We sell household appliances online under our own brand, and customers keep asking for a safe way to clean the outside of windows.
We want a corded window cleaning robot that a courier can deliver and that doesn't come back to us.

1. Volume is 60,000 a year. Works cost is to be no more than 35 euros each, without adapter and rope.
2. It holds itself on upright glass from one side only. It works on framed and frameless panes and mustn't walk off an open edge.
3. It cleans a square metre in 5 minutes or less, to within 5 mm of a frame and to within 40 mm of its corners.
4. It carries 60 ml of cleaning water and wets the glass itself, whichever way it travels.
5. It measures no more than 330 x 160 x 100 mm and weighs no more than 1.2 kg with water.
6. It runs from our 24 V, 3 A (72 W) adapter. The plug is a 5.5 x 2.1 mm barrel, angled, with an M8 x 1 screw ring.
7. If the mains fail, it stays on the pane for at least 10 minutes.
8. It is tied to our 4 mm safety rope. The anchor takes a fall of 1 m into the rope, a brief jerk of 400 N.
9. The customer takes off and refits the cleaning cloths without tools.
10. Nothing stands out that can snap off in the parcel. Lying on its back on a table mustn't switch it on.
11. Returned units open with ordinary hand tools and can be repaired.
12. The maker has its own toolroom, presses, metal and plastics shops, a finishing line and electronics assembly. It buys castings, extrusions, textiles, springs, motors and other standard parts from regular suppliers.

# The design

**What holds it, and what walks**

Access from one side rules out a magnet pair, so suction must hold the robot. I weigh two layouts. A belt crawler that fills 330 x 160 mm would hold hard: 0.053 m² at 2.6 kPa is 137 N. But its belts must grip glass that its own cloth has just wetted, and belts and pulleys come on top of the cloth. Two round driven pads clean, seal and walk with the same parts. One grips while the body swings about it, then they change roles. At 35 euros I take the pads.

They are 145 mm across on 150 mm centres, so the robot measures 295 x 145 mm. The body is 276 x 125 mm, which lets the pads reach a frame first. A round pad misses a square corner. Its flat face ends at a radius of about 68.7 mm and its pile at 72.5 mm, so about 34 mm stays dirty on the diagonal.

I expect 1,020 g dry and 1,080 g full, which is 10.6 N down the pane. Each pad seals under a ring with a mean radius of 56 mm. At 2,600 Pa that gives π x 0.056² x 2,600 = 26 N a pad, 51 N in all. Standing still, the pads need a friction coefficient of 10.6 / 51 = 0.21.

**One fan for two pads**

A fan for each pad would keep one pad holding when the other crosses an edge. It would also double the dearest motor and the balancing. I use one fan and a shared chamber, so a leak at one pad weakens both. A pressure sensor on the chamber must therefore see an open edge early and turn the robot back.

The chamber is a walled stadium on the lower shell's floor, closed by a screwed plate on a foam gasket. Air passes between the discs' spokes, through two 42 mm ports and into the fan at the middle. It leaves under the top cover's edge. The impeller is 60 mm across and turns at 24,000 rpm, a rim speed of 75 m/s. I estimate 2,600 Pa for 34 W; a 50 mm impeller would give (50/60)² of that, 1,800 Pa. Impeller, shroud and housing are glass-filled nylon, and the housing carries the warm motor.

Each disc turns under a PET slip ring on 3 mm foam, which is squeezed to 2.1 mm. I put its drag at 0.05 N m.

**Turning the body on an upright pane**

The weight acts about 75 mm from the gripping pad: 10.6 x 0.075 = 0.80 N m. With the seals' drag I allow 1.0 N m; what the sliding pad adds is to be tested. A brushed 385 can motor gives 10 mN m at 6,000 rpm. A worm stage of 60 to 1 alone, at 45%, gives 0.27 N m, which is too little. A spur stage of 50 to 10 behind it makes 300 to 1. At 42% overall that gives 1.26 N m at 20 rpm, and 1.7 N m at the driver's current limit. Brushed motors and one drive design used twice, the second turned half round, also serve the price.

I choose a worm so that the discs hold without a brake. Its lead angle is 4.8 degrees, so it locks if friction is above tan 4.8° x cos 20° = 0.08. The grease gives 0.08 to 0.10, which is a thin margin.

At 1.7 N m the output gear sees 1.7 / 0.0225 = 76 N at its teeth. Two 8 x 16 mm ball bearings carry the shaft on either side of it. The worm's thrust is about 24 N, and a 3 x 7 mm ball bearing takes it both ways. The brass worm runs on an acetal wheel. Case, lid and output gear are the same glass-filled nylon, so that gear and centres swell alike. The seats of the output shaft's bearings, in case and lid, are bored after moulding.

Grip is the other limit. One pad can react 26 x 0.056 = 1.5 N m times its friction coefficient, so at 0.5 it gives 0.73 N m. It must also carry the weight while the other slides, which alone takes 10.6 / 26 = 0.41, so less is left for turning. A step on wet glass needs the sliding pad's drive to help turn the body.

**Water at any tilt**

The tank fills one end of the body. It is two polycarbonate mouldings, welded ultrasonically after a felt wick has been laid over the whole floor. Some felt then lies in water however the pane hangs. A small pump drives the water past two ultrasonic mesh discs and back to the tank. There is one nozzle on each side, because the robot walks both ways. They fire one at a time, at 1.5 W at most.

**Rope, shells and what the volume asks**

The rope goes round a 4 mm steel pin in a pocket, held at both ends: below in the lower shell, above in the chamber plate. In double shear the pin sees 400 / (2 x 12.6) = 16 MPa, and in bending at most 400 x 9 / 4 / 6.3 = 143 MPa, under the 205 or so at which 304 steel yields. The plastic round it is the weak link, so the plate is glass-filled nylon and the pin's boss in the ABS shell is 12 mm long.

At 60,000 a year almost every shaped piece is moulded, and flat seals are die cut. The shells are ABS with side walls of 2.2 mm. The sides of the tank's window and the nozzles' notches lean 3 degrees from the seam, so the mould halves shut on each other without slides. Worm and output shaft are turned. Motors, pump, bearings, pins, battery, pads and screws are bought.

The button lies in an oval in the crown, with its rim about 0.6 mm below the cover's high points beside it. The power jack stands in a well, and the filler plug lies in a recess.

**Leads, assembly and repair**

No wire crosses a turning joint. Two looms and two hoses that pass the fan run through combs on its housing, which keep them off the motor's bell. The two looms to the cover have 150 mm of free length, so the top can lie beside the base while they are plugged.

Everything stacks into the lower shell from above: rope pin, chamber plate, fan, drives, nozzles, tank, pump, battery, main board. The top goes on with six screws from below. Seals, discs and pads follow. For a repair the pad rings snap off, one screw frees each disc, and then the six shell screws can come out.

**Check against the brief**

- Cost: not costed; pieces and assembly must be costed against the 35 euros before release.
- Holding on glass: to be tested. It rests on the pile's leakage, on wet friction and on the worm's thin locking margin. The grip in a step must first be worked out from measured wet friction; if it is short, the suction must rise. If the worm creeps, it needs a smaller lead angle.
- Open edges: to be tested, with the shared chamber as the risk. From the pad's flat edge to the ring's opening are 23 mm, 0.07 s at full swing. Whether the sensor sees the leak in that time must be worked out; if not, edge sensors are needed, which aren't in the model.
- Speed: to be tested. 5 minutes a square metre over a 295 mm strip needs 11 mm/s; the drive can swing the body's centre at 157 mm/s.
- Frame and corners: met, with about 4 and 34 mm left.
- Water: the 60 ml aren't shown yet. With a level roof the tank would hold about 60 ml to the brim, and the felt and the plug take 1.6 ml of that. The upper shell leaves only about half a millimetre over the roof at the nose, so it rises from there by about 3 mm to the back plate, which adds 1.8 ml. The back plate stands as near the front drive as it can, 0.45 mm off, and its last 0.4 mm add 1.4 ml. I estimate 60 + 1.8 + 1.4 - 1.6 = 61.6 ml of water. That is too little over for an estimate: the volume must be taken from the model, without the air caught above the filler hole, and the tank enlarged if it is short. Wetting both ways is to be tested, and the mesh discs must be tuned to stay under 1.5 W.
- Size: met, 295 x 145 x 87 mm with the pile unpressed.
- Mass: met, 1.08 kg full.
- Supply: the plug fits. With the fan at 34 W, both drives at their limit (23.5 W), pump, mist and charger, the load is about 66 W. With the fan at its full 48 W it would be 80 W, so the controller holds the drives back. Once the fan takes more than 34 W, it keeps the two to 10 W together: 48 + 10 + 8.5 for the rest is 66.5 W, which leaves 5.5 W for the controller and the converters' losses; the draw is to be measured. Steps may then be slower.
- Mains failure: 0.5 Ah / 2.4 A = 12.5 minutes from a full new battery; to be tested on an aged one. Under 0.4 Ah it misses the 10 minutes, so the pack must be larger or be changed by then.
- Rope: to be tested. I estimate 33 MPa in the chamber plate at 400 N, against about 42 MPa that ABS bears briefly. At its lasting strength an ABS plate would bear only about 250 N. So the plate is glass-filled nylon, which bears about 100 MPa even when damp, three times the 33. In the lower shell the pin stands 2.8 mm deep, and takes about 250 N of the jerk there when the rope lies low. The boss has 3.95 mm of ABS on either side of it: 250 / (2 x 3.95 x 2.8) = 11 MPa, and perhaps three times that at the hole's edge, 34 MPa against the 42. A round boss of 8 mm would see 23 and 69 MPa. The shell's margin is as thin as an ABS plate's would be, so the test must also pull with the rope low on the pin. If the boss gives, it must be made deeper.
- Cloths without tools: met. The rings' catches bear on a ramp of 33 degrees. At 40 degrees they would let go at about 30 N, only 4 N above a pad's suction, and a ring lost there falls from the window. With a friction of 0.2 the pull goes with (0.2 + cot a) / (1 - 0.2 cot a), which is 1.83 at 40 degrees and 2.51 at 33. So the rings should hold 30 x 2.51 / 1.83 = 41 N, one and a half times the suction; pulling a running robot off the glass is to be tested. The ABS catches bend by 0.55 mm at each change; how many changes they bear must be worked out. One ear of the chamber plate would have the same thin margin in ABS; the nylon bears over twice as much.
- Parcel: nothing stands out; the drop is to be tested. On a flat table the button stays clear.
- Repair: met. A screwdriver and a hexagon key open it; the jack and the impeller also need spanners. The welded tank and the balanced fan are changed whole. The jack's nut bears on bare ABS and must be tightened lightly.

design.py (build123d, millimetres) builds the pieces and their assembly, and ends with product, the parts list, where each made piece names the folder of its shop programs. Its other words: bodies: what moves as one, the first standing still; joins: how the copies of a body hold; joints: a tree, each at 0 in the pose drawn; holds_by: the pair that keeps a setting, or hand, or load; stops: copies that meet at the end of a range; couples: gears, screws, belts and cables; cables: drawn only; order: each copy with the way it comes from, and how far; show: about six seconds of the product at work; stands: false if it is held, hung or bolted down; mounted: what a wall, door or bench holds; yearly: how many are made in a year; spec: the ratings, loads, sizes and flows of such a product; drives: what moves each axis; tools: tool points with their payload. Part 1 of 3:

FILE: design.py
"""Twin-pad window cleaning robot. x runs along the body toward the tank; the glass is z = 0."""
import functools
import math

from build123d import *
from build123d.topology import SkipClean


# ---- general
DRAFT = 1.0
SHUT_OFF = 3.0  # the lean of a notch's edge, where cavity and core shut on each other
CORNER_R, ROOT_R = 1.0, 0.7  # inside radii between walls, and at the roots of ribs and bosses
GATE_FLAT, GATE_LUGS, GATE_LUG_R, GATE_LUG_W = 0.6, 3, (3.0, 6.0), 1.8  # they keep gate marks clear of what moves past
SEAM_GAP = 0.2
BOSS_D, PILOT_D, CLEAR_D = 5.6, 2.1, 2.9  # for 2.6 mm thread-forming screws
RIB = 1.2
PLATE = 2.0
BOARD_T = 1.6
SLIP = 0.1  # play of a moulded hole on a pin or shaft that doesn't turn in it

# ---- axes
DISC_X = 75.0
PAD_D, PAD_H, PILE = 145.0, 17.4, 3.0
PAD_SECTORS, TUFT_ROWS, HEM_ROWS, TUFTS_A_ROW, TUFT_R = 16, 9, 3, 7, 0.8

# ---- skin
HALF_L, HALF_W, FULLNESS = 138.0, 62.5, 0.65
WALL = 2.2
FLOOR_Z, CHAMFER_Z, SEAM_Z, CREASE_Z = 20.0, 25.0, 34.5, 49.5
FLOOR_TOP = FLOOR_Z + PLATE
FLOOR_INSET, CHAMFER_INSET, SEAM_STEP, CREASE_INSET = 7.0, 1.0, 0.6, 0.5
CREASE_R = 2.5
RIDGE_Z, RIDGE_L, RIDGE_W, RIDGE_STRAIGHT, RIDGE_FULLNESS = 80.0, 111.0, 46.0, 54.0, 0.45  # the outline that the shoulder aims at
CROWN_Z = 87.0  # 85 with the pile pressed to the glass
CROWN_ALONG, CROWN_ACROSS = (125.0, 12.0, 11.0), (45.0, 8.0)  # how far out, and how much the dome has fallen there (evenly, and more toward the ends)
LAP_H, LAP_INSET = 2.0, 1.4
PANEL_Z, PANEL_FOOT, PANEL_LEAN, PANEL_R = 52.0, 45.5, 26.0, 15.0
PANEL_T, SCOOP_DEPTH, SCOOP_HALF, SCOOP_Z = 2.6, 7.0, 60.0, (53.0, 76.0)
EXHAUST_Z, EXHAUST_END_Z = 74.2, 72.0  # the panel's top edge leaves the air outlet under the cover
PANEL_TABS, PANEL_LIPS, PANEL_PLAY = (-32.0, 0.0, 32.0), (-22.0, -7.0, 7.0, 22.0), 0.2
WINDOW_W, WINDOW_Z, WINDOW_R = 61.0, (25.5, 45.5), 2.5
OVAL_L, OVAL_W, OVAL_Z = 48.0, 28.0, 84.8
BUTTON_L, BUTTON_W, BUTTON_TRAVEL = 42.0, 22.0, 0.3
BUTTON_SUNK, BUTTON_RIM, BUTTON_DISH = 0.8, 1.3, 0.6  # it lies under the crown, so that the robot can rest on its back
WELL_X, WELL_L, WELL_W, WELL_Z = -67.0, 42.0, 20.0, 72.0
SOCKET_X, SOCKET_D, SOCKET_FLAT, SOCKET_BUSH, SOCKET_LUGS = -57.0, 8.0, 3.6, 9.0, -12.0  # screw-lock DC jack, M8 x 1

# ---- shell fastenings
SIDE_TOWERS, END_TOWERS = [(13.0, -54.5), (-13.0, 54.5)], [(sx * 84.0, sy * 52.5) for sx in (1, -1) for sy in (1, -1)]
TOWERS = [(SIDE_TOWERS, 41.0, PANEL_Z - SEAM_GAP), (END_TOWERS, 31.5, 64.0)]  # places, where they meet the upper shell's bosses, and where these are rooted
TOWER_D, TOWER_BORE, SIDE_PILOT_L, END_PILOT_L = 9.8, 6.2, 9.0, 23.5
COVER_POSTS = [(sx * 76.0, sy * 34.0) for sx in (1, -1) for sy in (1, -1)]
COVER_POST_Z = 64.5
DECK_OPENING = (212.0, 52.0)

# ---- vacuum chamber
CHAMBER_R, CHAMBER_WALL_Z = 23.5, 28.6
CHASSIS_Z = 30.0
CHASSIS_TOP = CHASSIS_Z + PLATE
PORT_D = 42.0
GASKET_T, GASKET_W = 2.0, 4.0
CHASSIS_SCREWS = [(sx * 46.0, sy * 31.0) for sx in (1, -1) for sy in (1, -1)]
SENSOR_TAP, STANDPIPE_D, STANDPIPE_BORE = (44.0, 9.5), 8.2, 4.8
SENSOR_W, SENSOR_H, SENSOR_PORT_D, SENSOR_PORT_L, SENSOR_GASKET_D, SENSOR_SQUEEZE = 7.0, 3.5, 3.2, 6.5, 9.4, 0.7
ROPE_PIN, ROPE_POCKET_D, ROPE_BOSS_D, ROPE_BOSS_L = (-46.0, 53.0), 16.0, 8.0, 12.0
ROPE_PIN_D, ROPE_PIN_L, ROPE_PIN_Z = 4.0, 12.0, 21.2
ROPE_SCREWS = [(ROPE_PIN[0] + s * 12.4, ROPE_PIN[1]) for s in (1, -1)]

# ---- disc drive, about the disc's axis: 60 x 50 / 10 = 300 to 1
SPUR_M, PINION_TEETH, GEAR_TEETH, SHIFT = 0.9, 10, 50, 0.4
WORM_M, WHEEL_TEETH, WORM_PCD, WORM_L = 0.5, 60, 6.0, 10.0
PRESSURE_ANGLE, TOOTH_DRAFT, WHEEL_PLAY = 20.0, 0.55, 0.005  # the spur teeth's draft leaves them 0.2 of backlash; the worm has 0.07
TOOTH_ROOT_R = 0.3  # of pinion and output gear
WORM_LEAD, LEAD_ANGLE = math.pi * WORM_M, math.degrees(math.atan(WORM_M / WORM_PCD))
WHEEL_LEAD = math.pi * WORM_M * WHEEL_TEETH / math.tan(math.radians(LEAD_ANGLE))
WORM_OD, WORM_ROOT = WORM_PCD + 2 * WORM_M, WORM_PCD - 2.5 * WORM_M
WORM_GROOVE, WORM_CHAMFER = 0.39, 0.5  # the groove's width at its root
IDLER_ANGLE = -67.0
SPUR_CENTRES = SPUR_M * (PINION_TEETH + GEAR_TEETH) / 2
IDLER = (SPUR_CENTRES * math.cos(math.radians(IDLER_ANGLE)), SPUR_CENTRES * math.sin(math.radians(IDLER_ANGLE)))
WORM_Y, WORM_Z = IDLER[1] - (WORM_M * WHEEL_TEETH + WORM_PCD) / 2, 47.0
MOTOR_X, MOTOR_D, MOTOR_L, MOTOR_SHAFT_D, MOTOR_SHAFT_L, MOTOR_PILOT_D, MOTOR_HOLES = -9.0, 27.7, 38.0, 2.3, 16.0, 10.0, 16.0  # 385 can motor
MOTOR_FACE = Plane((MOTOR_X, WORM_Y, WORM_Z), x_dir=(0, 1, 0), z_dir=(1, 0, 0))
MOTOR_ROOM = 0.6  # round the can and the pilot, where a moulding is hollowed for them
MOTOR_SCREWS, MOTOR_TERMINALS = [(-MOTOR_HOLES / 2, 0), (MOTOR_HOLES / 2, 0)], [(0.0, 10.0), (7.0, 7.0)]
WORM_HUB_D, WORM_HUB_END, WORM_REAM_L, WORM_DRILL_D, WORM_DRILL_L = 4.6, 13.5, 11.0, 2.15, 12.0  # lengths from the mesh, and from the hub's end
WORM_NECK_D, WORM_SHOULDER, WORM_TIP = 4.0, 12.0, 15.3
WORM_BEARING_BORE, WORM_BEARING_D, WORM_BEARING_W = 3.0, 7.0, 3.0  # 683
WORM_JOURNAL_D, WORM_SEAT_D = WORM_BEARING_BORE + 0.004, WORM_BEARING_D + 0.01  # k5, ground; H7
PEDESTAL_X, PEDESTAL_L, PEDESTAL_W = IDLER[0] + WORM_SHOULDER, 5.4, 10.8
PINION_Z, PINION_W, WHEEL_W, GEAR_Z, GEAR_W = 35.2, 9.8, 4.0, 35.3, 9.0
CASE_FLOOR, CASE_SPLIT, LID_Z = CHASSIS_TOP + PLATE, 42.0, 54.0
GEAR_ROOM_R, WHEEL_ROOM_R, IDLER_BOSS_D = 23.9, 16.2, 7.0
WORM_ROOM = [(MOTOR_X + PLATE, -18.0), (MOTOR_X + PLATE, WORM_Y - 11.4), (-3.0, WORM_Y - 11.4), (3.0, WORM_Y - 4.4), (PEDESTAL_X - PLATE, WORM_Y - 4.4), (PEDESTAL_X - PLATE, -18.0)]
DRIVE_SCREWS, LID_SCREWS, THROUGH_SCREW = [(22.0, 22.0), (-14.0, 31.0)], [(9.0, 27.7), (-29.1, 0.0)], (21.0, -52.6)
BOARD_POSTS = [(17.0, 3.0), (-6.0, 16.0), (-16.0, -6.0)]
PIN_D, IDLER_PIN_L, DOWEL, DOWEL_L, DOWEL_BOSS_D = 3.0, 22.0, (-21.5, 18.0), 14.0, 6.4
PIN_TIGHT, PIN_SLIDING, PIN_RUNNING, PIN_CORE_D = PIN_D - 0.03, PIN_D + 0.02, PIN_D + 0.07, 2.4  # reamed in case, lid and wheel
PIN_DRILL_D, REAM_RUN_OUT = 2.8, 0.5
PIN_STOP_Z, PIN_CAP_Z = CHASSIS_TOP + IDLER_PIN_L + 0.3, LID_Z + PLATE  # the end of the idler pin's blind hole in the lid, and the cap over it
GREASE = "PAO grease with PTFE for plastic gears, NLGI 2, friction 0.08 to 0.10, 1.5 g a drive"
BEARING_BORE, BEARING_D, BEARING_W = 8.0, 16.0, 5.0  # 688
BEARING_Z, END_FLOAT = (23.0, 46.2), 0.25
BEARING_SEAT_D, BORING_STOCK = BEARING_D + 0.01, 0.25  # H7, bored after moulding
TUBE_D, TUBE_Z, TUBE_ROOT_R = 20.0, 21.5, 0.5  # the root's radius leaves room for the O-ring
SHAFT_Z, SHAFT_HEX, SHAFT_STEP_D, SHAFT_HEX_Z = 9.5, 11.112, 10.0, (29.0, 44.0)  # 7/16 inch hexagon bar
SHAFT_FLATS, SHAFT_FLAT_L, SHAFT_TAP_L, SHAFT_DRILL_L = 5.2, 8.0, 8.0, 10.5
SHAFT_TOP = BEARING_Z[1] + BEARING_W
JOURNAL_D, STUB_D, SHAFT_CHAMFER = BEARING_BORE + 0.006, BEARING_BORE - 0.1, 0.4  # journals k5, ground
STUB_L = BEARING_Z[0] - 0.5 - SHAFT_Z

# ---- disc, ring and seal
DISC_R, DISC_TOP, DISC_FLAT_R, DISC_FLANGE_Z, DISC_RIM_R = 51.6, 17.4, 31.0, (14.4, 15.0), (48.5, 50.2)
LEAD_IN_Z, RELEASE_ANGLE = 12.2, 33.0
RING_Z, RING_R, RING_OPENING_R, RING_TOP, HEM_R = 5.0, 66.5, 45.5, 12.0, 56.5
RING_SEAT = RING_Z + PLATE
SPOKES, FINGERS, FINGER_W, FINGER_WINDOW, FINGER_TOP, BARB, RING_PLAY = 6, 4, 12.0, 6.6, 18.6, 0.55, 0.15
FINGER_ROOT_R = 0.6  # the disc's rim is chamfered to clear it
DOGS, DOG_W, DOG_POINT, DOG_R, DISC_DOG_Z, RING_DOG_Z = 60, 2.3, 1.7, 46.6, 7.3, 12.2
HUB_FLOOR, M3_WASHER_T, PAD_STRETCH = SHAFT_Z - 2.0, 0.5, 1.4
SEAL_R, SEAL_T, SLIP_RING_T = (22.7, 26.7), 3.0, 0.5

# ---- fan
FAN_SCREWS = [(sx * 24.0, sy * 31.0) for sx in (1, -1) for sy in (1, -1)]
FAN_BASE_Z, FAN_FLOOR, FAN_TOP, FAN_WALL, FAN_R = 33.4, 35.0, 51.4, 1.8, 35.0
INLET_R = (13.6, 15.0)
FAN_GASKET_R = (17.0, 24.0)
OUTLET_W, OUTLET_Z = 26.0, 47.0
IMPELLER_R, IMPELLER_Z, IMPELLER_T, BLADES = 30.0, 45.0, 1.4, 9
EYE_R, EYE_Z, BLADE_Z = 15.6, 35.6, (38.8, 41.0)
FAN_SHAFT_D, FAN_SHAFT_Z, FAN_HUB_D, FAN_HUB_Z = 3.0, 38.5, 9.0, (43.5, 48.4)
IMPELLER_BORE, TRIM_R, TRIM_H = FAN_SHAFT_D - 0.03, 27.8, 0.8
BLADE_T, TENON_R, TENON_H, SHEAR_FIT = 1.3, (18.0, 28.5), 0.45, 0.2
FAN_MOTOR_PCD, FAN_PILOT_D, FAN_FOOT_R = 19.0, 8.0, 15.0
GUARD_R, GUARD_Z, GUARD_ROOT_R, COOLING_R, COOLING_ARC = 20.6, 73.4, 0.6, (15.2, 18.2), 76.0
COMB_Z, COMB_SLOTS = 60.0, {"supply": (23.2, 3.4), "battery": (28.6, 4.6), "feed": (-23.4, 3.9), "return": (-28.8, 3.9)}  # y and width
FAN_MOTOR_SCREWS = [(FAN_MOTOR_PCD / 2 * math.cos(k * math.tau / 3), FAN_MOTOR_PCD / 2 * math.sin(k * math.tau / 3)) for k in range(3)]

# ---- spray
TANK_X, TANK_WALL, TANK_PLAY, TANK_TOP, TANK_FALL = 106.0, 1.6, 2.6, 62.0, 9.5  # the roof falls toward the nose, under the upper shell's deck
TANK_BACK_T, DIRECTOR_H, DIRECTOR_FUSED = 1.8, 0.3, 0.16  # the weld's ridge as moulded, and how deep it fuses into the rim
WICK_T, WICK_EDGE = 4.0, [(TANK_X, 46.5), (115.5, 40.0), (122.5, 30.5), (127.0, 19.0), (129.0, 7.0)]
WICK_Z = FLOOR_TOP + TANK_WALL
RECESS_X, RECESS_W, RECESS_H, RECESS_Z, RECESS_BLEND = 132.0, 43.0, 13.4, 36.2, 1.0
FILLER_Y, FILLER_D, TETHER_Y, TETHER_D, TETHER_HEAD_D = -1.0, 8.0, -15.5, 3.2, 5.0
STRAP_Y, STRAP_T = (-12.5, -6.5), 0.9
FLAP_Y, FLAP_H, FLAP_T, TAB_L, TAB_H, TAB_RISE, TAB_RAMP = (-19.0, 7.0), 11.2, 2.4, 6.5, 9.4, 1.8, 4.0
TANK_PORTS = [(40.0, WICK_Z + WICK_T / 2), (-37.0, 56.2)]  # outlet and return
VENT, VENT_HOLE_D, VENT_D, VENT_T = (-44.0, 42.0), 1.5, 8.0, 0.3
NOZZLE_X, NOZZLE_Y, NOZZLE_W, NOZZLE_Z = -28.0, -62.1, 23.2, (25.3, 47.3)
NOZZLE_T, MOUTH_D, ROOT_D, ROOT_DEPTH, ROOT_Z, SPRAY_TILT = 2.85, 19.8, 9.0, 9.3, 40.5, 30.0
SEAT_Z, SEAT_D, CAP_SCREW_X = 1.2, 17.4, 14.2
WING_T, WING_X, WING_Z, WING_RIB_X = 1.5, (13.5, 20.0), (26.0, 36.2, 44.0), 18.6
ATOMISER_D, ATOMISER_T, WASHER_T, WASHER_SQUEEZED, WASHER_ID = 16.0, 0.7, 1.5, 1.25, 9.6
CAP_SEAT = SEAT_Z + 2 * WASHER_SQUEEZED + ATOMISER_T
CAP_TOP, CAP_EAR_T, BARB_X = CAP_SEAT + 3.4, 3.0, 3.2
HOSE_D, SPIGOT_D, BARB_D, BARB_TIP_D, BARB_L, SPIGOT_BORE = 4.0, 3.0, 3.5, 2.4, 5.5, 1.0  # for silicone tube 2.5 x 4
PUMP_X, PUMP_Y, PUMP_D, PUMP_L, PUMP_SCREW = 59.0, 44.5, 14.0, 28.0, (63.0, 56.0)

# ---- electrics
BATTERY, BATTERY_X, BATTERY_Z = (21.0, 52.0, 29.0), -115.0, 23.4
BATTERY_TOP, BATTERY_PAD, BATTERY_PLAY = BATTERY_Z + BATTERY[2], (17.0, 34.0), 0.5
MAIN_BOARD_X, MAIN_BOARD_Y, MAIN_BOARD_Z = (-37.0, 27.0), (-27.0, 42.0), 57.0  # about the front disc's axis
REAR_SOCKETS = {"front motor": -22.0, "atomiser": -14.5, "fan": -3.0, "supply": 19.0, "battery": 29.0, "rear motor": 38.1}  # y along the main board's rear edge
SIDE_SOCKETS, KEY_SOCKET, BOARD_CORNER = {"atomiser": -10.0, "pump": 11.0}, (-8.5, 3.0), 1.5
PLUG_DEPTH, PLUG_Z = 3.0, MAIN_BOARD_Z + BOARD_T + 2.6
KEY_BOARD_X, KEY_BOARD_W, KEY_BOARD_Z, KEY_POSTS = (-33.0, 44.0), 31.0, 74.0, [(-28.5, 0.0), (28.5, 0.0)]
KEY_BOARD_TOP = KEY_BOARD_Z + BOARD_T
RING_SHOULDER_Z, BUTTON_FLANGE_Z, BUTTON_LIFT, PLUNGER_TOP, PLUNGER_D, BUTTON_LEG_Y = 82.3, (80.0, 81.2), 0.3, 83.6, 3.5, 6.0
BUTTON_OVERTRAVEL = 0.4  # left under the button's legs when the switch has clicked

ENDS = [Location((DISC_X, 0, 0)), Location((-DISC_X, 0, 0), (0, 0, 180))]
SIDES = [Location((0, 0, 0)), Location((0, 0, 0), (0, 0, 180))]
SPRAY_AXIS = Plane((NOZZLE_X, NOZZLE_Y + ROOT_DEPTH, ROOT_Z), x_dir=(1, 0, 0), z_dir=(0, math.cos(math.radians(SPRAY_TILT)), math.sin(math.radians(SPRAY_TILT))))
NOZZLE_FACE = Plane(SPRAY_AXIS.location.inverse() * Plane.XZ.offset(-NOZZLE_Y).move(Location((NOZZLE_X, 0, 0))).location)
CHASSIS_DRIVE_SCREWS = [(s * (DISC_X + x), s * y) for s in (1, -1) for x, y in (*DRIVE_SCREWS, THROUGH_SCREW)]
CHASSIS_HOLES = CHASSIS_SCREWS + ROPE_SCREWS + FAN_SCREWS + CHASSIS_DRIVE_SCREWS
ON_BASE = (Align.CENTER, Align.CENTER, Align.MIN)
CUT, KEEP = Mode.SUBTRACT, Mode.INTERSECT


# ---------------------------------------------------------------- shared features
def level(z):
    return Plane.XY.offset(z)


def slope(degrees):
    return math.tan(math.radians(degrees))


def cones(places, d, z0, z1, draft=DRAFT):
    """Bosses or holes of diameter d at z0 that narrow toward z1."""
    high, way = abs(z1 - z0), (0, 0, math.copysign(1, z1 - z0))
    if not draft:
        return [Solid.make_cylinder(d / 2, high, Plane((x, y, z0), z_dir=way)) for x, y in places]
    return [Solid.make_cone(d / 2, d / 2 - high * slope(draft), high, Plane((x, y, z0), z_dir=way)) for x, y in places]


def cone(d, z0, z1, draft=DRAFT):
    return cones([(0, 0)], d, z0, z1, draft)[0]


def rib(a, b, z0, z1, thick=RIB, draft=0.6):
    """A drafted rib from a to b that is rooted at z0."""
    along = (Vector(*b) - Vector(*a)).normalized()
    across, thin = Vector(-along.Y, along.X), abs(z1 - z0) * slope(draft)
    ends = lambda z, less: Wire.make_polygon([Vector(*p, z) + along * (e * less) + across * (s * (thick / 2 - less)) for p, e, s in ((a, 1, -1), (b, -1, -1), (b, -1, 1), (a, 1, 1))])
    return Solid.make_loft([ends(z0, 0), ends(z1, thin)], ruled=True)


def oval(length, width, z0, z1, draft=DRAFT, x=0.0):
    """A stadium of that size at z0 that narrows toward z1."""
    less = 2 * abs(z1 - z0) * slope(draft)
    with BuildPart() as part:
        for z, w in ((z0, width), (z1, width - less)):
            with BuildSketch(level(z)), Locations((x, 0)):
                SlotCenterToCenter(length - width, w)
        loft(ruled=True)
    return part.part


def edges_at(part, z):
    """The edges that lie in that level."""
    return [e for e in part.edges() if all(abs((e @ t).Z - z) < 0.01 for t in (0, 0.3, 0.5, 1))]


def off_axis(edge):
    """How far an edge's middle lies from the z axis."""
    middle = edge @ 0.5
    return math.hypot(middle.X, middle.Y)


def circles(part, z, d):
    """The round edges of that diameter in that level."""
    return [e for e in edges_at(part, z) if e.geom_type == GeomType.CIRCLE and abs(2 * e.radius - d) < 0.1]


def roots(part, z):
    """The edges round all that stands on a floor at that level."""
    *islands, floor = sorted((f for f in part.faces() if all(abs(v.Z - z) < 0.01 for v in f.vertices())), key=lambda f: f.outer_wire().length)
    return [e for ring in (*floor.inner_wires(), *islands) for e in ring.edges()]


def gate_lugs(z0, z1):
    """Even lugs round a hub; one of them takes the pin gate, outside the hub's bearing face."""
    return [rib((GATE_LUG_R[0], 0), (GATE_LUG_R[1], 0), z0, z1, GATE_LUG_W, DRAFT).rotate(Axis.Z, k * 360 / GATE_LUGS) for k in range(GATE_LUGS)]


def turned(profile):
    """A solid of revolution about z from (radius, z) corners."""
    return Solid.revolve(Face(Wire.make_polygon([(r, 0, z) for r, z in profile])), 360, Axis.Z)


def spigot():
    """A barbed hose spigot on z = 0; its tip is narrower than the tube's bore."""
    neck = BARB_L / 2
    return turned([(0, -0.5), (SPIGOT_D / 2, -0.5), (SPIGOT_D / 2, neck), (BARB_D / 2, neck), (BARB_D / 2, neck + 0.3), (BARB_TIP_D / 2, BARB_L), (0, BARB_L)])


def arcs(profile, degrees, middle, count):
    """So many arcs of that (radius, z) section, evenly spaced; the first lies about the angle middle."""
    arc = Solid.revolve(Face(Wire.make_polygon([(r, 0, z) for r, z in profile])), degrees, Axis.Z)
    return [arc.rotate(Axis.Z, middle - degrees / 2 + k * 360 / count) for k in range(count)]


def teeth(module, count, shift=0.0, less=0.0, root_r=0.0):
    """An involute gear outline with a tooth on +x, that much smaller all round, and with that radius at its roots."""
    pitch, angle = module * count / 2, math.radians(PRESSURE_ANGLE)
    base, tip, root = pitch * math.cos(angle), pitch + module * (1 + shift) - less, pitch - module * (1.25 - shift) - less
    involute = lambda a: math.tan(a) - a
    half = lambda r: module * (math.pi / 2 + 2 * shift * math.tan(angle)) / (2 * pitch) - less / base + involute(angle) - involute(math.acos(min(base / r, 1)))
    heel = root + root_r
    foot = max(base, heel)
    flank, edges = (foot, (foot + tip) / 2, tip), []
    for k in range(count):
        at = lambda r, side, k=k: Vector(r * math.cos(a := math.tau * k / count + side * half(r)), r * math.sin(a))
        floor = lambda side, k=k: at(heel, side, k).rotate(Axis.Z, side * math.degrees(root_r / heel)) * (root / heel)
        edges += [Edge.make_three_point_arc(*(at(r, -1) for r in flank)), Edge.make_line(at(tip, -1), at(tip, 1)), Edge.make_three_point_arc(*(at(r, 1) for r in flank[::-1])), Edge.make_line(floor(1), floor(-1, k + 1))]
        if heel < base:
            edges += [Edge.make_line(at(heel, side), at(base, side)) for side in (-1, 1)]
        if root_r:
            edges += [Edge.make_tangent_arc(at(heel, side), -at(heel, side), floor(side)) for side in (-1, 1)]
    return Face(Wire(edges))


# ---------------------------------------------------------------- skin
def quarter(z, half_l, half_w, straight, fullness):
    """The poles of one rounded corner of the body's plan."""
    return [Vector(straight, half_w, z), Vector(straight + fullness * (half_l - straight), half_w, z), Vector(half_l, fullness * half_w, z), Vector(half_l, 0, z)]


def row(z, inset):
    return (z, HALF_L - inset, HALF_W - inset, DISC_X, FULLNESS)


def plan(*sizes):
    poles = quarter(*sizes)
    corner = lambda sx, sy: [Vector(sx * p.X, sy * p.Y, p.Z) for p in poles][:: -sx * sy]
    a, b, c, d = corner(1, -1), corner(1, 1), corner(-1, 1), corner(-1, -1)
    return Wire([Edge.make_bezier(*a), Edge.make_bezier(*b), Edge.make_line(b[-1], c[0]), Edge.make_bezier(*c), Edge.make_bezier(*d), Edge.make_line(d[-1], a[0])])


def hull(*rows):
    return Solid.make_loft([plan(*r) for r in rows], ruled=True)


def lower_rows(wall=0.0):
    """Chamfer and dark band, that far under the skin."""
    return [row(FLOOR_Z, FLOOR_INSET + 1.55 * wall), row(CHAMFER_Z + 0.45 * wall, CHAMFER_INSET + wall), row(SEAM_Z, SEAM_STEP + wall)]


def upper_rows(wall=0.0):
    """White band and shoulder, that far under the skin."""
    return [row(SEAM_Z, wall), row(CREASE_Z - wall / 3, CREASE_INSET + wall), (RIDGE_Z - wall / 3, RIDGE_L - wall, RIDGE_W - wall, RIDGE_STRAIGHT, RIDGE_FULLNESS)]


def shoulder_y(z, wall=0.0):
    """Half the width of the flat side of the shoulder at that height."""
    (z0, _, y0, *_), (z1, _, y1, *_) = upper_rows(wall)[1:]
    return y0 + (y1 - y0) * (z - z0) / (z1 - z0)


@functools.cache
def dome(depth=0.0):
    """All that lies deeper than that under the cover's crown."""
    crown = Face.make_surface_from_array_of_points([[(x, y, dome_z(x, y, depth)) for y in range(-70, 71, 14)] for x in range(-150, 151, 25)], tol=0.001)
    return Solid.extrude(crown, (0, 0, -90))


def dome_z(x, y, depth=0.0):
    (length, fall, end_fall), (width, side_fall) = CROWN_ALONG, CROWN_ACROSS
    return CROWN_Z - depth - fall * (x / length) ** 2 - end_fall * (x / length) ** 4 - side_fall * (y / width) ** 2


def cover_edge():
    """The cover's outline: where the shoulder meets the cover's underside."""
    low, high = (Edge.make_bezier(*quarter(*r)) for r in upper_rows()[1:])
    flat = lambda e, f: Vector((e @ 0).X * f, (e @ 0).Y, (e @ 0).Z)
    rulings = [(flat(low, f), flat(high, f)) for f in (0, 0.35, 0.7)] + [(low.geom_adaptor().Value(k / 8), high.geom_adaptor().Value(k / 8)) for k in range(9)]
    points = []
    for a, b in ((Vector(a), Vector(b)) for a, b in rulings):
        f = 0.5
        for _ in range(40):
            p = a + (b - a) * f
            f += 0.5 * (dome_z(p.X, p.Y, WALL) - p.Z) / (b.Z - a.Z)
        points.append((p.X, p.Y))
    half = points + [(x, -y) for x, y in points[-2:0:-1]]
    return Face(Wire([Edge.make_spline([Vector(s * x, s * y) for s in (1, -1) for x, y in half], periodic=True)]))


def trough(grow=0.0):
    """The grip panel's outline, drawn right across the body."""
    foot, z = PANEL_FOOT + grow * 0.65, PANEL_Z - grow
    with BuildPart() as part:
        with BuildSketch(Plane.XZ) as outline:
            Polygon((-foot, z), (foot, z), (foot + 50 * slope(PANEL_LEAN), z + 50), (-foot - 50 * slope(PANEL_LEAN), z + 50), align=None)
            fillet(outline.vertices().group_by(Axis.Y)[0], PANEL_R + grow)
        extrude(amount=HALF_W + 10, both=True)
    return part.part


def window(grow=0.0, reach=(RECESS_X - 8, HALF_L + 4)):
    """The tank's window through both shells; its sides lean in from the seam, where the moulds shut off."""
    w, (z0, z1) = WINDOW_W / 2 + grow, (WINDOW_Z[0] - grow, WINDOW_Z[1] + grow)
    side = [(w - (SEAM_Z - z0) * slope(SHUT_OFF), z0), (w, SEAM_Z), (w - (z1 - SEAM_Z) * slope(SHUT_OFF), z1)]
    with BuildPart() as part:
        with BuildSketch(Plane.YZ.offset(reach[0])) as outline:
            Polygon(*side, *[(-y, z) for y, z in side[::-1]], align=None)
            fillet([v for v in outline.vertices() if abs(v.Y - SEAM_Z) > 1], WINDOW_R + grow)
        extrude(amount=reach[1] - reach[0])
    return part.part


def arch(grow=0.0):
    """The nozzle's outline; its sides lean in from the seam, where the moulds shut off."""
    w, z0, z1 = NOZZLE_W / 2 + grow, NOZZLE_Z[0] - grow, NOZZLE_Z[1] + grow
    foot, spring = w - (SEAM_Z - z0) * slope(SHUT_OFF), z1 - w + 0.6
    with BuildSketch() as outline:
        with BuildLine():
            Polyline((-w + 0.04, spring), (-w, SEAM_Z), (-foot, z0), (foot, z0), (w, SEAM_Z), (w - 0.04, spring))
            ThreePointArc((w - 0.04, spring), (0, z1), (-w + 0.04, spring))
        make_face()
        fillet(outline.vertices().group_by(Axis.Y)[0], 0.8 + grow)
    return outline.face()


def nozzle_notches(reach=4.0):
    face = Plane.XZ.offset(-NOZZLE_Y + reach).move(Location((NOZZLE_X, 0, 0))) * arch(SEAM_GAP)
    return [side * Solid.extrude(face, (0, reach + 7, 0)) for side in SIDES]


def rope_pocket(grow=-0.3, z0=FLOOR_TOP, z1=SEAM_Z + 4, draft=-SHUT_OFF):
    """The pocket round the rope pin, open to the far side."""
    return Location((ROPE_PIN[0], ROPE_PIN[1] + 10, 0), (0, 0, 90)) * oval(ROPE_POCKET_D + 20 + 2 * grow, ROPE_POCKET_D + 2 * grow, z0, z1, draft)


def make_lower_shell():
    """The chassis: floor, vacuum chamber, screw towers and cradles."""
    room = hull(*lower_rows(WALL), row(SEAM_Z + LAP_H + 1, SEAM_STEP + WALL - 0.1)).split(level(FLOOR_TOP))
    room = room.fillet(CORNER_R, edges_at(room, lower_rows(WALL)[1][0]) + edges_at(room, FLOOR_TOP))
    within = hull(*lower_rows(WALL / 2)[:2], row(CREASE_Z, LAP_INSET + 0.5))
    (deep, wide), span = (size / 2 + BATTERY_PLAY + RIB / 2 for size in BATTERY[:2]), 2 * DISC_X
    with BuildPart() as inside:
        add(oval(span + 2 * (CHAMBER_R + PLATE), 2 * (CHAMBER_R + PLATE), FLOOR_TOP - 0.5, CHAMBER_WALL_Z))
        add(oval(span + 2 * CHAMBER_R, 2 * CHAMBER_R, CHAMBER_WALL_Z, FLOOR_TOP - 0.5), mode=CUT)
        with Locations((0, 0, FLOOR_TOP)):  # the floor on which all this is rooted
            Box(2 * HALF_L, 3 * HALF_W, 0.5, align=(Align.CENTER, Align.CENTER, Align.MAX))
        add(cones(CHASSIS_HOLES + [PUMP_SCREW], BOSS_D + 0.2, FLOOR_TOP - 0.5, CHASSIS_Z))
        # ribs tie the bosses to the chamber wall
        add([rib((x, math.copysign(CHAMBER_R + 1, y)), (x, y), FLOOR_TOP - 0.5, FLOOR_TOP + 4) for x, y in CHASSIS_SCREWS + FAN_SCREWS + ROPE_SCREWS])
        # battery cradle
        add([rib((BATTERY_X + s * deep, -18), (BATTERY_X + s * deep, 18), FLOOR_TOP - 0.5, CHAMBER_WALL_Z) for s in (1, -1)])
        add([rib((BATTERY_X - 7, s * wide), (BATTERY_X + 7, s * wide), FLOOR_TOP - 0.5, CHASSIS_Z) for s in (1, -1)])
        # stops behind the nozzles' wings
        behind = NOZZLE_Y + NOZZLE_T + WING_T
        add([side * rib((NOZZLE_X + x, behind), (NOZZLE_X + x, behind + 5), FLOOR_TOP - 0.5, WING_Z[2], 1.4, 0.5) for side in SIDES for x in (-WING_RIB_X, WING_RIB_X)])
        # pump cradle
        add([rib((PUMP_X + x, PUMP_Y - 7.5), (PUMP_X + x, PUMP_Y + 7.5), FLOOR_TOP - 0.5, CHASSIS_Z - 3, 1.4) for x in (-9, 9)])
        with Locations((PUMP_X, PUMP_Y, CHASSIS_Z)):
            Cylinder(PUMP_D / 2, PUMP_L, rotation=(0, 90, 0), mode=CUT)
        add([rib((PUMP_X + s * (PUMP_L / 2 + 0.65), PUMP_Y - 5), (PUMP_X + s * (PUMP_L / 2 + 0.65), PUMP_Y + 5), FLOOR_TOP - 0.5, CHASSIS_Z - 2.5) for s in (1, -1)])
        add(rope_pocket(1.8, FLOOR_TOP - 0.5, CHASSIS_Z, DRAFT))
        add(cones(SIDE_TOWERS + END_TOWERS, TOWER_D + 0.4, FLOOR_TOP - 0.5, FLOOR_TOP + 3, 6))  # the towers' feet
        fillet(roots(inside, FLOOR_TOP), ROOT_R)
        # ribs tie the towers and the rope's bosses to the side walls; two stops stand square behind the tank
        add([rib((x, y), (x, math.copysign(HALF_W, y)), FLOOR_TOP - 0.5, min(top, SEAM_Z) - 1, 1.3) for places, top, _ in TOWERS for x, y in places])
        add([rib((x, y), (x, HALF_W), FLOOR_TOP - 0.5, CHASSIS_Z - 0.5, 1.6) for x, y in ROPE_SCREWS])
        add([rib((TANK_X - TANK_BACK_T - 5, y), (TANK_X - TANK_BACK_T, y), FLOOR_TOP - 0.5, CHAMBER_WALL_Z) for y in (-29, 31)])
        add(within, mode=KEEP)
    with BuildPart() as part:
        add(hull(*lower_rows()))
        add(hull(row(SEAM_Z, LAP_INSET), row(SEAM_Z + LAP_H, LAP_INSET + 0.1)))
        add(room, mode=CUT)
        add(inside.part)
        for places, top, _ in TOWERS:
            add(cones(places, TOWER_D, FLOOR_TOP + 0.5, top) + cones(places, TOWER_D, FLOOR_TOP + 0.5, FLOOR_TOP - 0.5, 30))
            add(cones(places, TOWER_BORE, FLOOR_Z - 1, top - PLATE) + cones(places, CLEAR_D, top - 3, top, 0), mode=CUT)
        add(cones(CHASSIS_HOLES + [PUMP_SCREW], PILOT_D, CHASSIS_Z, FLOOR_TOP + 0.5, 0), mode=CUT)
        # air ports, each in a collar that centres the rotary seal
        ports = [(DISC_X, 0), (-DISC_X, 0)]
        add(cones(ports, 2 * SEAL_R[0] - 0.3, FLOOR_Z, FLOOR_Z - 1.5))
        add(cones(ports, PORT_D, FLOOR_Z - 1.5, FLOOR_TOP), mode=CUT)
        add([window(SEAM_GAP), *nozzle_notches(), rope_pocket()], mode=CUT)
        add(Location((*ROPE_PIN, 0)) * oval(ROPE_BOSS_L, ROPE_BOSS_D, FLOOR_TOP - 0.5, FLOOR_TOP + 2))
        add(cones([ROPE_PIN], ROPE_PIN_D + SLIP, FLOOR_TOP + 3, ROPE_PIN_Z, 0), mode=CUT)
    return part.part


def panel_ledges():
    """Ledges that bear the ends of the grip panels"""
    with BuildPart() as part:
        add(hull(*upper_rows(WALL - 0.7)[1:]))
        add(hull(*upper_rows(WALL + 1.6)[1:]), mode=CUT)
        add(trough(1.6), mode=KEEP)
        add(rib((0, -HALF_W - 5), (0, HALF_W + 5), RIDGE_Z + 1, CREASE_Z - 2, 2 * PANEL_FOOT - 12, 2), mode=CUT)
    return part.part


def panel_lips():
    """Lips behind the foot of each grip panel, which take the hand's squeeze"""
    behind = PANEL_T + PANEL_PLAY + 1.5
    with BuildPart() as part:
        with BuildSketch(Plane.YZ.offset(-SCOOP_HALF)):
            Polygon(*[(shoulder_y(z) - depth, z) for depth, z in ((1.6, CREASE_Z - 1), (2.4, CREASE_Z - 1), (behind, PANEL_Z - 1), (behind, PANEL_Z + 2.5), (1.6, PANEL_Z + 2.5))], align=None)
        extrude(amount=2 * SCOOP_HALF)
        add(Compound([rib((x, 40), (x, HALF_W), PANEL_Z + 3, CREASE_Z - 2, 5.0) for x in PANEL_LIPS]), mode=KEEP)
    return [side * lip for side in SIDES for lip in part.solids()]


def panel_seats():
    """What the grip panels take out of the upper shell."""
    with BuildPart() as part:
        add(trough(SEAM_GAP))
        with BuildSketch(Plane.YZ):
            Polygon(*[(s * (shoulder_y(z) - PANEL_T - PANEL_PLAY), z) for s, z in ((-1, 45), (1, 45), (1, 110), (-1, 110))], align=None)
        extrude(amount=100, both=True, mode=CUT)
        add(trough(-2.5))
        add(trough(SEAM_GAP) & rib((0, -HALF_W - 15), (0, HALF_W + 15), RIDGE_Z + 1, CREASE_Z - 2, 2 * PANEL_FOOT - 12, 2))
    return part.part


def make_upper_shell():
    """White band, shoulder, and the deck that carries the cover."""
    with BuildPart() as room:
        add(hull(*upper_rows(WALL)))
        fillet(edges_at(room, upper_rows(WALL)[1][0]), CORNER_R)
        add(dome(WALL + SEAM_GAP + PLATE), mode=KEEP)
    with BuildPart() as inside:
        for places, foot, root in TOWERS:
            add(cones(places, BOSS_D + 0.4, root, foot, 0.7) + [rib((x, y), (x, math.copysign(HALF_W, y)), root, max(foot, SEAM_Z + LAP_H) + 1, 1.5, 0.6) for x, y in places])
        # ribs that hold the battery and the tank down
        add([rib((-122, y), (-108, y), 70, BATTERY_TOP + BATTERY_Z - FLOOR_TOP, 1.6, 0.6) for y in (-13, 0, 13)])
        add([rib((108, y), (120, y), 70, TANK_TOP - 4, 1.4, 0.6) for y in (-14, 14)])
        add(tank_body(), mode=CUT)  # so that their tips follow the tank's roof
        # ribs before the top of each nozzle's wings, which wedge them against the lower shell's posts
        before = NOZZLE_Y + NOZZLE_T + 0.1
        add([side * rib((NOZZLE_X + x, -HALF_W), (NOZZLE_X + x, before), PANEL_Z - 1, WING_Z[2] - 3, RIB, 1.0) for side in SIDES for x in (-WING_RIB_X, WING_RIB_X)])
        add(cones(COVER_POSTS, BOSS_D + 5.4, 76, COVER_POST_Z - PLATE, 2))
        add(hull(row(FLOOR_Z, WALL / 2), *upper_rows(WALL / 2)[1:]), mode=KEEP)
    with BuildPart() as part:
        add(hull(*upper_rows()))
        fillet([e for e in part.edges() if abs(e.center().Z - CREASE_Z) < 0.01], CREASE_R)
        add(room.part, mode=CUT)
        add(hull(row(SEAM_Z - 1, LAP_INSET - 0.25), row(SEAM_Z + LAP_H + SEAM_GAP, LAP_INSET - 0.1)), mode=CUT)
        add([inside.part, panel_ledges(), *panel_lips()])
        deck = max((f for f in part.faces() if f.normal_at().Z < -0.9 and f.center().Z > CREASE_Z), key=lambda f: f.area)
        fillet(deck.inner_wires().sort_by(SortBy.LENGTH)[:-1].edges(), ROOT_R)  # round the cups and ribs
        add(dome(WALL + SEAM_GAP), mode=KEEP)
        with BuildSketch(level(61)):
            RectangleRounded(*DECK_OPENING, 10)
        extrude(amount=25, taper=-2, mode=CUT)
        add(panel_seats(), mode=CUT)
        add([window(SEAM_GAP), *nozzle_notches()], mode=CUT)
        add(cones(COVER_POSTS, BOSS_D + 0.4, COVER_POST_Z, 80, -2) + cones(COVER_POSTS, CLEAR_D, COVER_POST_Z, 60, 0), mode=CUT)
        add([hole for (places, foot, _), deep in zip(TOWERS, (SIDE_PILOT_L, END_PILOT_L)) for hole in cones(places, PILOT_D + 0.1, foot, foot + deep, 0.6)], mode=CUT)
    return part.part


def well(grow=0.0):
    """The well in the cover for the angled power plug."""
    hollow = oval(WELL_L + 2 * grow, WELL_W + 2 * grow, WELL_Z - grow, CROWN_Z + 2, -5, WELL_X)
    return hollow.fillet(CORNER_R + grow, edges_at(hollow, WELL_Z - grow))


def socket_hole():
    """Its two flats keep the jack from turning as the plug's ring is screwed on"""
    with BuildPart() as part:
        with BuildSketch(level(WELL_Z)), Locations((SOCKET_X, 0)):
            Circle(SOCKET_D / 2 + SLIP)
            Rectangle(2 * (SOCKET_FLAT + SLIP), 2 * SOCKET_D, mode=KEEP)
        extrude(amount=-PLATE)
    return part.part


def make_top_cover():
    with BuildPart() as inside:
        add(cones(COVER_POSTS, BOSS_D, COVER_POST_Z, 78, -DRAFT) + cones(KEY_POSTS, BOSS_D, KEY_BOARD_TOP, CROWN_Z, -DRAFT))
        add([well(PLATE), oval(OVAL_L + 1.6, OVAL_W + 1.6, RING_SHOULDER_Z, CROWN_Z, -DRAFT)])
        add(dome(WALL / 2), mode=KEEP)
    with BuildPart() as part:
        extrude(level(55) * cover_edge(), amount=35, dir=(0, 0, 1))
        add(dome(), mode=KEEP)
        fillet(part.faces().sort_by(Axis.Z)[-1].edges(), 0.9)
        add(dome(WALL), mode=CUT)
        add(inside.part)
        underside = part.faces().sort_by(SortBy.AREA)[-2:].sort_by(Axis.Z)[0]
        fillet(underside.inner_wires().sort_by_distance((WELL_X, 0, CROWN_Z))[0].edges(), ROOT_R)  # round the well
        add([well(), oval(OVAL_L - 1.4, OVAL_W - 1.4, RING_SHOULDER_Z - 1, OVAL_Z, -DRAFT), oval(OVAL_L - 1.1, OVAL_W - 1.1, OVAL_Z, CROWN_Z + 1, -25)], mode=CUT)
        add(socket_hole(), mode=CUT)
        add(cones(COVER_POSTS, PILOT_D + 0.1, COVER_POST_Z, COVER_POST_Z + 9.4, 0.6) + cones(KEY_POSTS, PILOT_D, KEY_BOARD_TOP, KEY_BOARD_TOP + 7.3, 0), mode=CUT)
    return part.part


def scoop(behind=0.0, depth=PANEL_T):
    """A slab that follows the grip's hollow: flush with the shoulder at the foot and both ends, deepest under the cover's edge."""
    z0, z1 = SCOOP_Z
    heights = (z0 - 8, (z0 + z1) / 2, z1 + 8)
    hollow = (0.08, -0.4, ((heights[2] - z0) / (z1 - z0)) ** 2)
    poles = [[(SCOOP_HALF * (i - 2) / 2, -shoulder_y(z) + behind + (8 / 3 * SCOOP_DEPTH * g if i == 2 else 0), z) for z, g in zip(heights, hollow)] for i in range(5)]
    return Solid.extrude(Face.make_bezier_surface(poles), (0, depth, 0))


def make_grip_panel():
    with BuildPart() as part:
        add(scoop())
        add(trough(), mode=KEEP)
        with BuildSketch(Plane.XZ):
            with BuildLine():
                ThreePointArc((-SCOOP_HALF - 1, EXHAUST_END_Z), (0, EXHAUST_Z), (SCOOP_HALF + 1, EXHAUST_END_Z))
                Polyline((SCOOP_HALF + 1, EXHAUST_END_Z), (SCOOP_HALF + 1, 90), (-SCOOP_HALF - 1, 90), (-SCOOP_HALF - 1, EXHAUST_END_Z))
            make_face()
        extrude(amount=HALF_W, mode=CUT)
        add(dome(WALL + SEAM_GAP), mode=KEEP)
        # tabs that tuck behind the shell
        back = lambda z, more: (-shoulder_y(z, WALL) + more, z)
        for x in PANEL_TABS:
            with BuildSketch(Plane.YZ.offset(x)):
                Polygon(back(PANEL_Z - 2.2, 0.3), back(PANEL_Z - 2.2, 1.6), back(PANEL_Z + 3, 1.6), back(PANEL_Z + 3.1, -1), back(PANEL_Z, -1), back(PANEL_Z, 0.3), align=None)
            extrude(amount=2.5, both=True)
    return part.part


def make_light_ring():
    """Guides the button and leads the lamps' light up round it."""
    lip = BUTTON_FLANGE_Z[1] + BUTTON_LIFT
    with BuildPart() as part:
        add(oval(OVAL_L + 1, OVAL_W + 1, KEY_BOARD_TOP, RING_SHOULDER_Z))
        add(oval(OVAL_L - 1.7, OVAL_W - 1.7, RING_SHOULDER_Z, OVAL_Z))
        add(oval(BUTTON_L + 3, BUTTON_W + 3, KEY_BOARD_TOP, lip), mode=CUT)
        add(oval(BUTTON_L + 0.6, BUTTON_W + 0.6, lip, CROWN_Z), mode=CUT)
    return part.part


def make_button():
    """A dished cap with a raised rim. It sits loose on the switch's plunger, captive under the light ring."""
    (foot, flange), face = BUTTON_FLANGE_Z, BUTTON_SUNK + BUTTON_DISH
    with BuildPart() as part:
        add(oval(BUTTON_L, BUTTON_W, flange, CROWN_Z + 1))
        add(dome(BUTTON_SUNK), mode=KEEP)
        fillet(part.faces().sort_by(Axis.Z)[-1].edges(), 0.5)
        add(oval(BUTTON_L - 2 * BUTTON_RIM, BUTTON_W - 2 * BUTTON_RIM, CROWN_Z, flange, 6) - dome(face), mode=CUT)
        with BuildPart():  # the flange; a flat at its end keeps the gate mark off the light ring
            add(oval(BUTTON_L + 2.2, BUTTON_W + 2.2, foot, flange))
            add(rib((0, -BUTTON_W), (0, BUTTON_W), foot, flange, BUTTON_L + 2.2 - 2 * GATE_FLAT, DRAFT), mode=KEEP)
        with BuildPart(mode=CUT) as room:
            add(oval(BUTTON_L - 3, BUTTON_W - 3, foot, CROWN_Z))
            add(dome(face + 1.5), mode=KEEP)
            fillet(room.faces().sort_by(Axis.Z)[-1].edges(), ROOT_R)
        add(cone(PLUNGER_D + 2.6, CROWN_Z - face - 1, foot))
        add(cone(PLUNGER_D + SLIP, foot, PLUNGER_TOP, 0), mode=CUT)
        # legs beside the plunger limit its rocking; they stay clear of the board until the switch has clicked
        add(cones([(0, s * BUTTON_LEG_Y) for s in (1, -1)], 2.2, CROWN_Z - face - 1, KEY_BOARD_TOP + BUTTON_TRAVEL + BUTTON_OVERTRAVEL))
    return part.part


# ---------------------------------------------------------------- spray
def tank_body(wall=0.0):
    """The tank fills the nose of the body; its top and bottom are drafted along x"""
    inset, run = TANK_PLAY + wall, HALF_L - TANK_X
    with BuildPart() as part:
        with BuildSketch(Plane.XZ):
            Polygon((TANK_X, FLOOR_TOP + wall), (HALF_L, FLOOR_TOP + wall + run * slope(0.7)), (HALF_L, TANK_TOP - wall - run * slope(TANK_FALL)), (TANK_X, TANK_TOP - wall), align=None)
        extrude(amount=HALF_W, both=True)
        add(hull(*lower_rows(inset)[:2], *upper_rows(inset + CREASE_INSET)[1:]), mode=KEEP)
    return part.part


def recess(grow=0.0):
    """The hollow in the tank's window in which the filler plug lies."""
    with BuildPart() as part:
        with BuildSketch(Plane.YZ.offset(RECESS_X - grow)), Locations((0, RECESS_Z)):
            RectangleRounded(RECESS_W + 2 * grow, RECESS_H + 2 * grow, 1.2 + grow)
        extrude(amount=8 + grow, taper=-6)
        fillet(part.faces().sort_by(Axis.X)[0].edges(), ROOT_R + grow)
    return part.part

def make_tank(welded=True):
    """Holds 60 ml. Only its window shows."""
    skin = hull(row(FLOOR_Z, CHAMFER_INSET), row(CREASE_Z, CHAMFER_INSET))
    with BuildPart() as hollow:
        add(tank_body(TANK_WALL))
        fillet([e for e in hollow.edges() if e.center().X > TANK_X + 1 and abs(e.center().Y) > 1], CORNER_R)
    with BuildPart() as room:
        add(window(-TANK_WALL) & hull(row(FLOOR_Z, CHAMFER_INSET + TANK_WALL), row(CREASE_Z, CHAMFER_INSET + TANK_WALL)))
        Box(2 * HALF_L, RECESS_W + 2 * TANK_WALL + 2, 2 * CROWN_Z, mode=CUT)
        add(hollow.part)
        add(recess(TANK_WALL), mode=CUT)
        # ledges that keep the wick on the floor
        ledge = WICK_Z + WICK_T + RIB / 2
        add([Plane.YZ * rib((s * 32, ledge), (s * 38, ledge), RECESS_X - 2, TANK_X + 8, 1.4) for s in (1, -1)], mode=CUT)
    with BuildPart() as frame:
        add(window() & skin)
        add(recess(), mode=CUT)
        at_recess = lambda p: 0.01 < abs(p.Y) < RECESS_W / 2 + 2 and abs(p.Z - RECESS_Z) < RECESS_H / 2 + 1
        fillet([e for e in frame.edges() if at_recess(e @ 0.5) and skin.shell().distance_to(e @ 0.5) < 0.01], RECESS_BLEND)
    with BuildPart() as part:
        add(tank_body() - recess())
        add(frame.part)
        add(room.part, mode=CUT)
        with BuildSketch(Plane.YZ.offset(RECESS_X)):
            for y, d in ((FILLER_Y, FILLER_D), (TETHER_Y, TETHER_D)):
                with Locations((y, RECESS_Z)):
                    Circle(d / 2)
        extrude(amount=-TANK_WALL - 1, mode=CUT)
        if welded:
            add(energy_director(DIRECTOR_FUSED), mode=CUT)
    return part.part


def weld_line(wall, rise=0.0):
    """The tank's open end, that far inside its skin."""
    return Location((rise, 0, 0)) * tank_body(wall).faces().sort_by(Axis.X)[0]


def energy_director(height):
    """A ridge of 90 degrees all round, in the middle of the tank's flat rim, which the ultrasonic weld melts into it."""
    middle, crest = TANK_WALL / 2, 0.04
    flank = lambda s: Solid.make_loft([weld_line(middle + s * (height + crest)).outer_wire(), weld_line(middle + s * crest, height).outer_wire()], ruled=True)
    return flank(-1) - flank(1)


def make_tank_back(welded=True):
    """Welded to the tank, which is then leak-tested. Its outlet lies behind the wick"""
    back = Plane.YZ.offset(TANK_X)
    with BuildPart() as part:
        extrude(weld_line(0), amount=TANK_BACK_T, dir=(-1, 0, 0))
        add(energy_director(DIRECTOR_FUSED if welded else DIRECTOR_H))
        # tongues that enter the tank, one that bears on the wick, and two stiffeners
        low, high = WICK_Z + WICK_T + 0.4, TANK_TOP - TANK_WALL - 1.1
        add([back * rib((-y, z), (y, z), -0.5, 2.5) for y, z in ((45, low), (31, high))] + [back * rib((y, low), (y, high), -0.5, 2.5) for y in (-15, 15)])
        add([back * rib((y, 31), (y, 45), -0.5, 1.5) for y in (-49.4, 49.4)] + [back * rib((-20, WICK_Z + 0.7), (20, WICK_Z + 0.7), -0.5, 0.9)])
        add(back * cones(TANK_PORTS[:1], SPIGOT_D, -0.5, 0.8)[0])  # presses into the wick, so that no air gets round it
        for y, z in TANK_PORTS:
            port = Plane((TANK_X - TANK_BACK_T, y, z), z_dir=(-1, 0, 0))
            add(port * spigot())
            add(port * cone(SPIGOT_BORE, BARB_L, -TANK_BACK_T - 1, 0), mode=CUT)
        add(back * cones([VENT], VENT_HOLE_D, 0, -TANK_BACK_T, 0)[0], mode=CUT)
    return part.part


def wick_outline():
    return [(x, -y) for x, y in WICK_EDGE] + WICK_EDGE[::-1]


def make_wick():
    """Hydrophilic polyester felt over the tank's whole floor. On an upright pane some of it always lies in the water, and when wet it lets no air to the outlet"""
    with BuildPart() as part:
        with BuildSketch():
            Polygon(*wick_outline(), align=None)
        extrude(amount=WICK_T)
    return part.part


def make_tank_vent():
    """Lets air into the tank as it empties, and no water out"""
    with BuildPart() as part:
        Cylinder(VENT_D / 2, VENT_T, align=ON_BASE)
    return part.part


def strap_groove():
    """Thins the flap from behind to a strap, so that it folds open without pulling on its tether"""
    middle, long = sum(STRAP_Y) / 2, STRAP_Y[1] - STRAP_Y[0]
    return rib((middle, -FLAP_H), (middle, FLAP_H), 0, FLAP_T - STRAP_T, long, 30)


def make_filler_plug():
    """Silicone flap with a lifting tab; z points out of the tank and x along the flap."""
    y0, y1 = FLAP_Y
    with BuildPart() as part:
        with BuildSketch(), Locations(((y0 + y1) / 2, 0)):
            RectangleRounded(y1 - y0, FLAP_H, 0.8)
        extrude(amount=FLAP_T, taper=2)
        with BuildSketch(Plane.XZ):
            Polygon((y1 - 1, 0), (y1, 0), (y1 + TAB_RAMP, TAB_RISE), (y1 + TAB_L, TAB_RISE), (y1 + TAB_L, TAB_RISE + 1.9), (y1 + TAB_RAMP - 0.5, TAB_RISE + 1.9), (y1 - 1, FLAP_T - 0.6), align=None)
        extrude(amount=TAB_H / 2, both=True)
        fillet(part.edges().filter_by(Axis.Z).group_by(Axis.X)[-1], 1.5)
        add(strap_groove(), mode=CUT)
        # stopper, and the tether with its square-backed head
        r, t, head = FILLER_D / 2, TETHER_D / 2, TETHER_HEAD_D / 2
        add(Location((FILLER_Y, 0, 0)) * turned([(r + 0.3, 0), (r + 0.3, -3.6), (r - 0.4, -4.6), (r - 1.5, -4.6), (r - 1.6, 0)]))
        add(Location((TETHER_Y, 0, 0)) * turned([(0, 0), (t + 0.2, 0), (t + 0.2, -TANK_WALL), (head, -TANK_WALL), (head, -TANK_WALL - 0.8), (t - 0.6, -5.2), (0, -5.2)]))
    return part.part


def funnel(wall=0.0):
    """The spray cone, from the round mouth in the side to the atomiser."""
    with BuildPart() as part:
        with BuildSketch(NOZZLE_FACE.offset(-wall)), Locations((0, NOZZLE_Z[0] + 0.7 + MOUTH_D / 2)):
            Circle(MOUTH_D / 2 + 0.3 * wall)
        with BuildSketch(Plane.XY.rotated((180, 0, 0))):
            Circle(ROOT_D / 2 + wall * 1.2)
        loft(ruled=True)
    return part.part


def make_nozzle():
    """z is the spray's axis, pointing into the body. Both shells hold its tall wings."""
    wings = NOZZLE_FACE.offset(-NOZZLE_T)
    ears = [(-CAP_SCREW_X, 0), (CAP_SCREW_X, 0)]
    with BuildPart() as part:
        add([cone(SEAT_D, SEAT_Z, -16, -0.6), *cones(ears, 4.6, SEAT_Z, -10, -0.6), rib((-CAP_SCREW_X, 1.3), (CAP_SCREW_X, 1.3), -10, SEAT_Z, 1.4), funnel(1.6)])
        split(bisect_by=wings, keep=Keep.BOTTOM)
        extrude(NOZZLE_FACE * arch(), amount=NOZZLE_T, dir=-NOZZLE_FACE.z_dir)
        with BuildSketch(wings):
            (inner, outer), (foot, waist, top) = WING_X, WING_Z
            Polygon((-outer, foot), (outer, foot), (outer, top), (inner, top), (inner, waist), (-inner, waist), (-inner, top), (-outer, top), align=None)
        extrude(amount=WING_T / math.cos(math.radians(SPRAY_TILT)), dir=(0, 0, 1))
        add([funnel(), cone(ROOT_D, 0, SEAT_Z, 0)], mode=CUT)
        add(cones(ears, 1.75, SEAT_Z, SEAT_Z - 5.6, 0), mode=CUT)
    return part.part


def lead_notch():
    """The way out for the atomiser's leads."""
    return rib((0, 7), (0, 12), SEAT_Z, CAP_SEAT - 0.8, 2.6, 3)


def make_nozzle_cap():
    """Clamps the atomiser and holds the water behind it"""
    ears, barbs = [(-CAP_SCREW_X, 0), (CAP_SCREW_X, 0)], [(-BARB_X, 0), (BARB_X, 0)]
    with BuildPart() as part:
        add(turned([(0, CAP_TOP), (6.4, CAP_TOP), (6.9, CAP_SEAT + 1.6), (9.7, CAP_SEAT + 1.6), (9.9, SEAT_Z), (0, SEAT_Z)]))
        with BuildSketch(level(SEAT_Z)):
            SlotCenterToCenter(2 * CAP_SCREW_X, 5.4)
        extrude(amount=CAP_EAR_T, taper=DRAFT)
        add([cone(ATOMISER_D + 0.25, SEAT_Z, CAP_SEAT), cone(WASHER_ID, CAP_SEAT, CAP_TOP - 1.6, 3)], mode=CUT)
        add([Location((x, y, CAP_TOP)) * spigot() for x, y in barbs])
        add(cones(barbs, SPIGOT_BORE, CAP_SEAT, CAP_TOP + BARB_L, 0) + cones(ears, 2.5, SEAT_Z, CAP_TOP, 0), mode=CUT)
        add(lead_notch(), mode=CUT)
    return part.part


def flat_ring(inner_d, outer_d, thick):
    with BuildPart() as part:
        with BuildSketch():
            Circle(outer_d / 2)
            Circle(inner_d / 2, mode=CUT)
        extrude(amount=thick)
    return part.part


def make_atomiser_washer():
    return flat_ring(WASHER_ID, ATOMISER_D, WASHER_T)


def make_atomiser():
    with BuildPart() as part:
        Cylinder(ATOMISER_D / 2, ATOMISER_T, align=ON_BASE)
        add(cone(WASHER_ID - 3, 0, ATOMISER_T - 0.2, 0), mode=CUT)  # the mesh, inside its piezo ring
    return part.part


def make_pump():
    with BuildPart() as part:
        Cylinder(PUMP_D / 2, PUMP_L)
        chamfer(part.edges().filter_by(GeomType.CIRCLE), 1)
        add([Plane((0, 0, s * PUMP_L / 2), z_dir=(0, 0, s)) * spigot() for s in (1, -1)])
        Cylinder(SPIGOT_BORE / 2, PUMP_L + 2 * BARB_L, mode=CUT)
    return part.part


def make_pump_clamp():
    """A strap, on one screw, that keeps the pump in its cradle"""
    x, y = PUMP_SCREW
    with BuildPart() as part:
        with BuildSketch(Plane.YZ.offset(x)):
            with Locations((PUMP_Y, CHASSIS_Z)):
                Circle(PUMP_D / 2 + PLATE)
                Rectangle(2 * (y + 4 - PUMP_Y), 2 * PLATE)
                Circle(PUMP_D / 2, mode=CUT)
        extrude(amount=6, both=True)
        add(rib((x, PUMP_Y - PUMP_D / 2 - PLATE + 0.2), (x, y + 3.5), CHASSIS_Z, CHASSIS_Z + PUMP_D, 10.0, DRAFT), mode=KEEP)
        add(cones([PUMP_SCREW], CLEAR_D, CHASSIS_Z, CHASSIS_TOP, 0), mode=CUT)
    return part.part
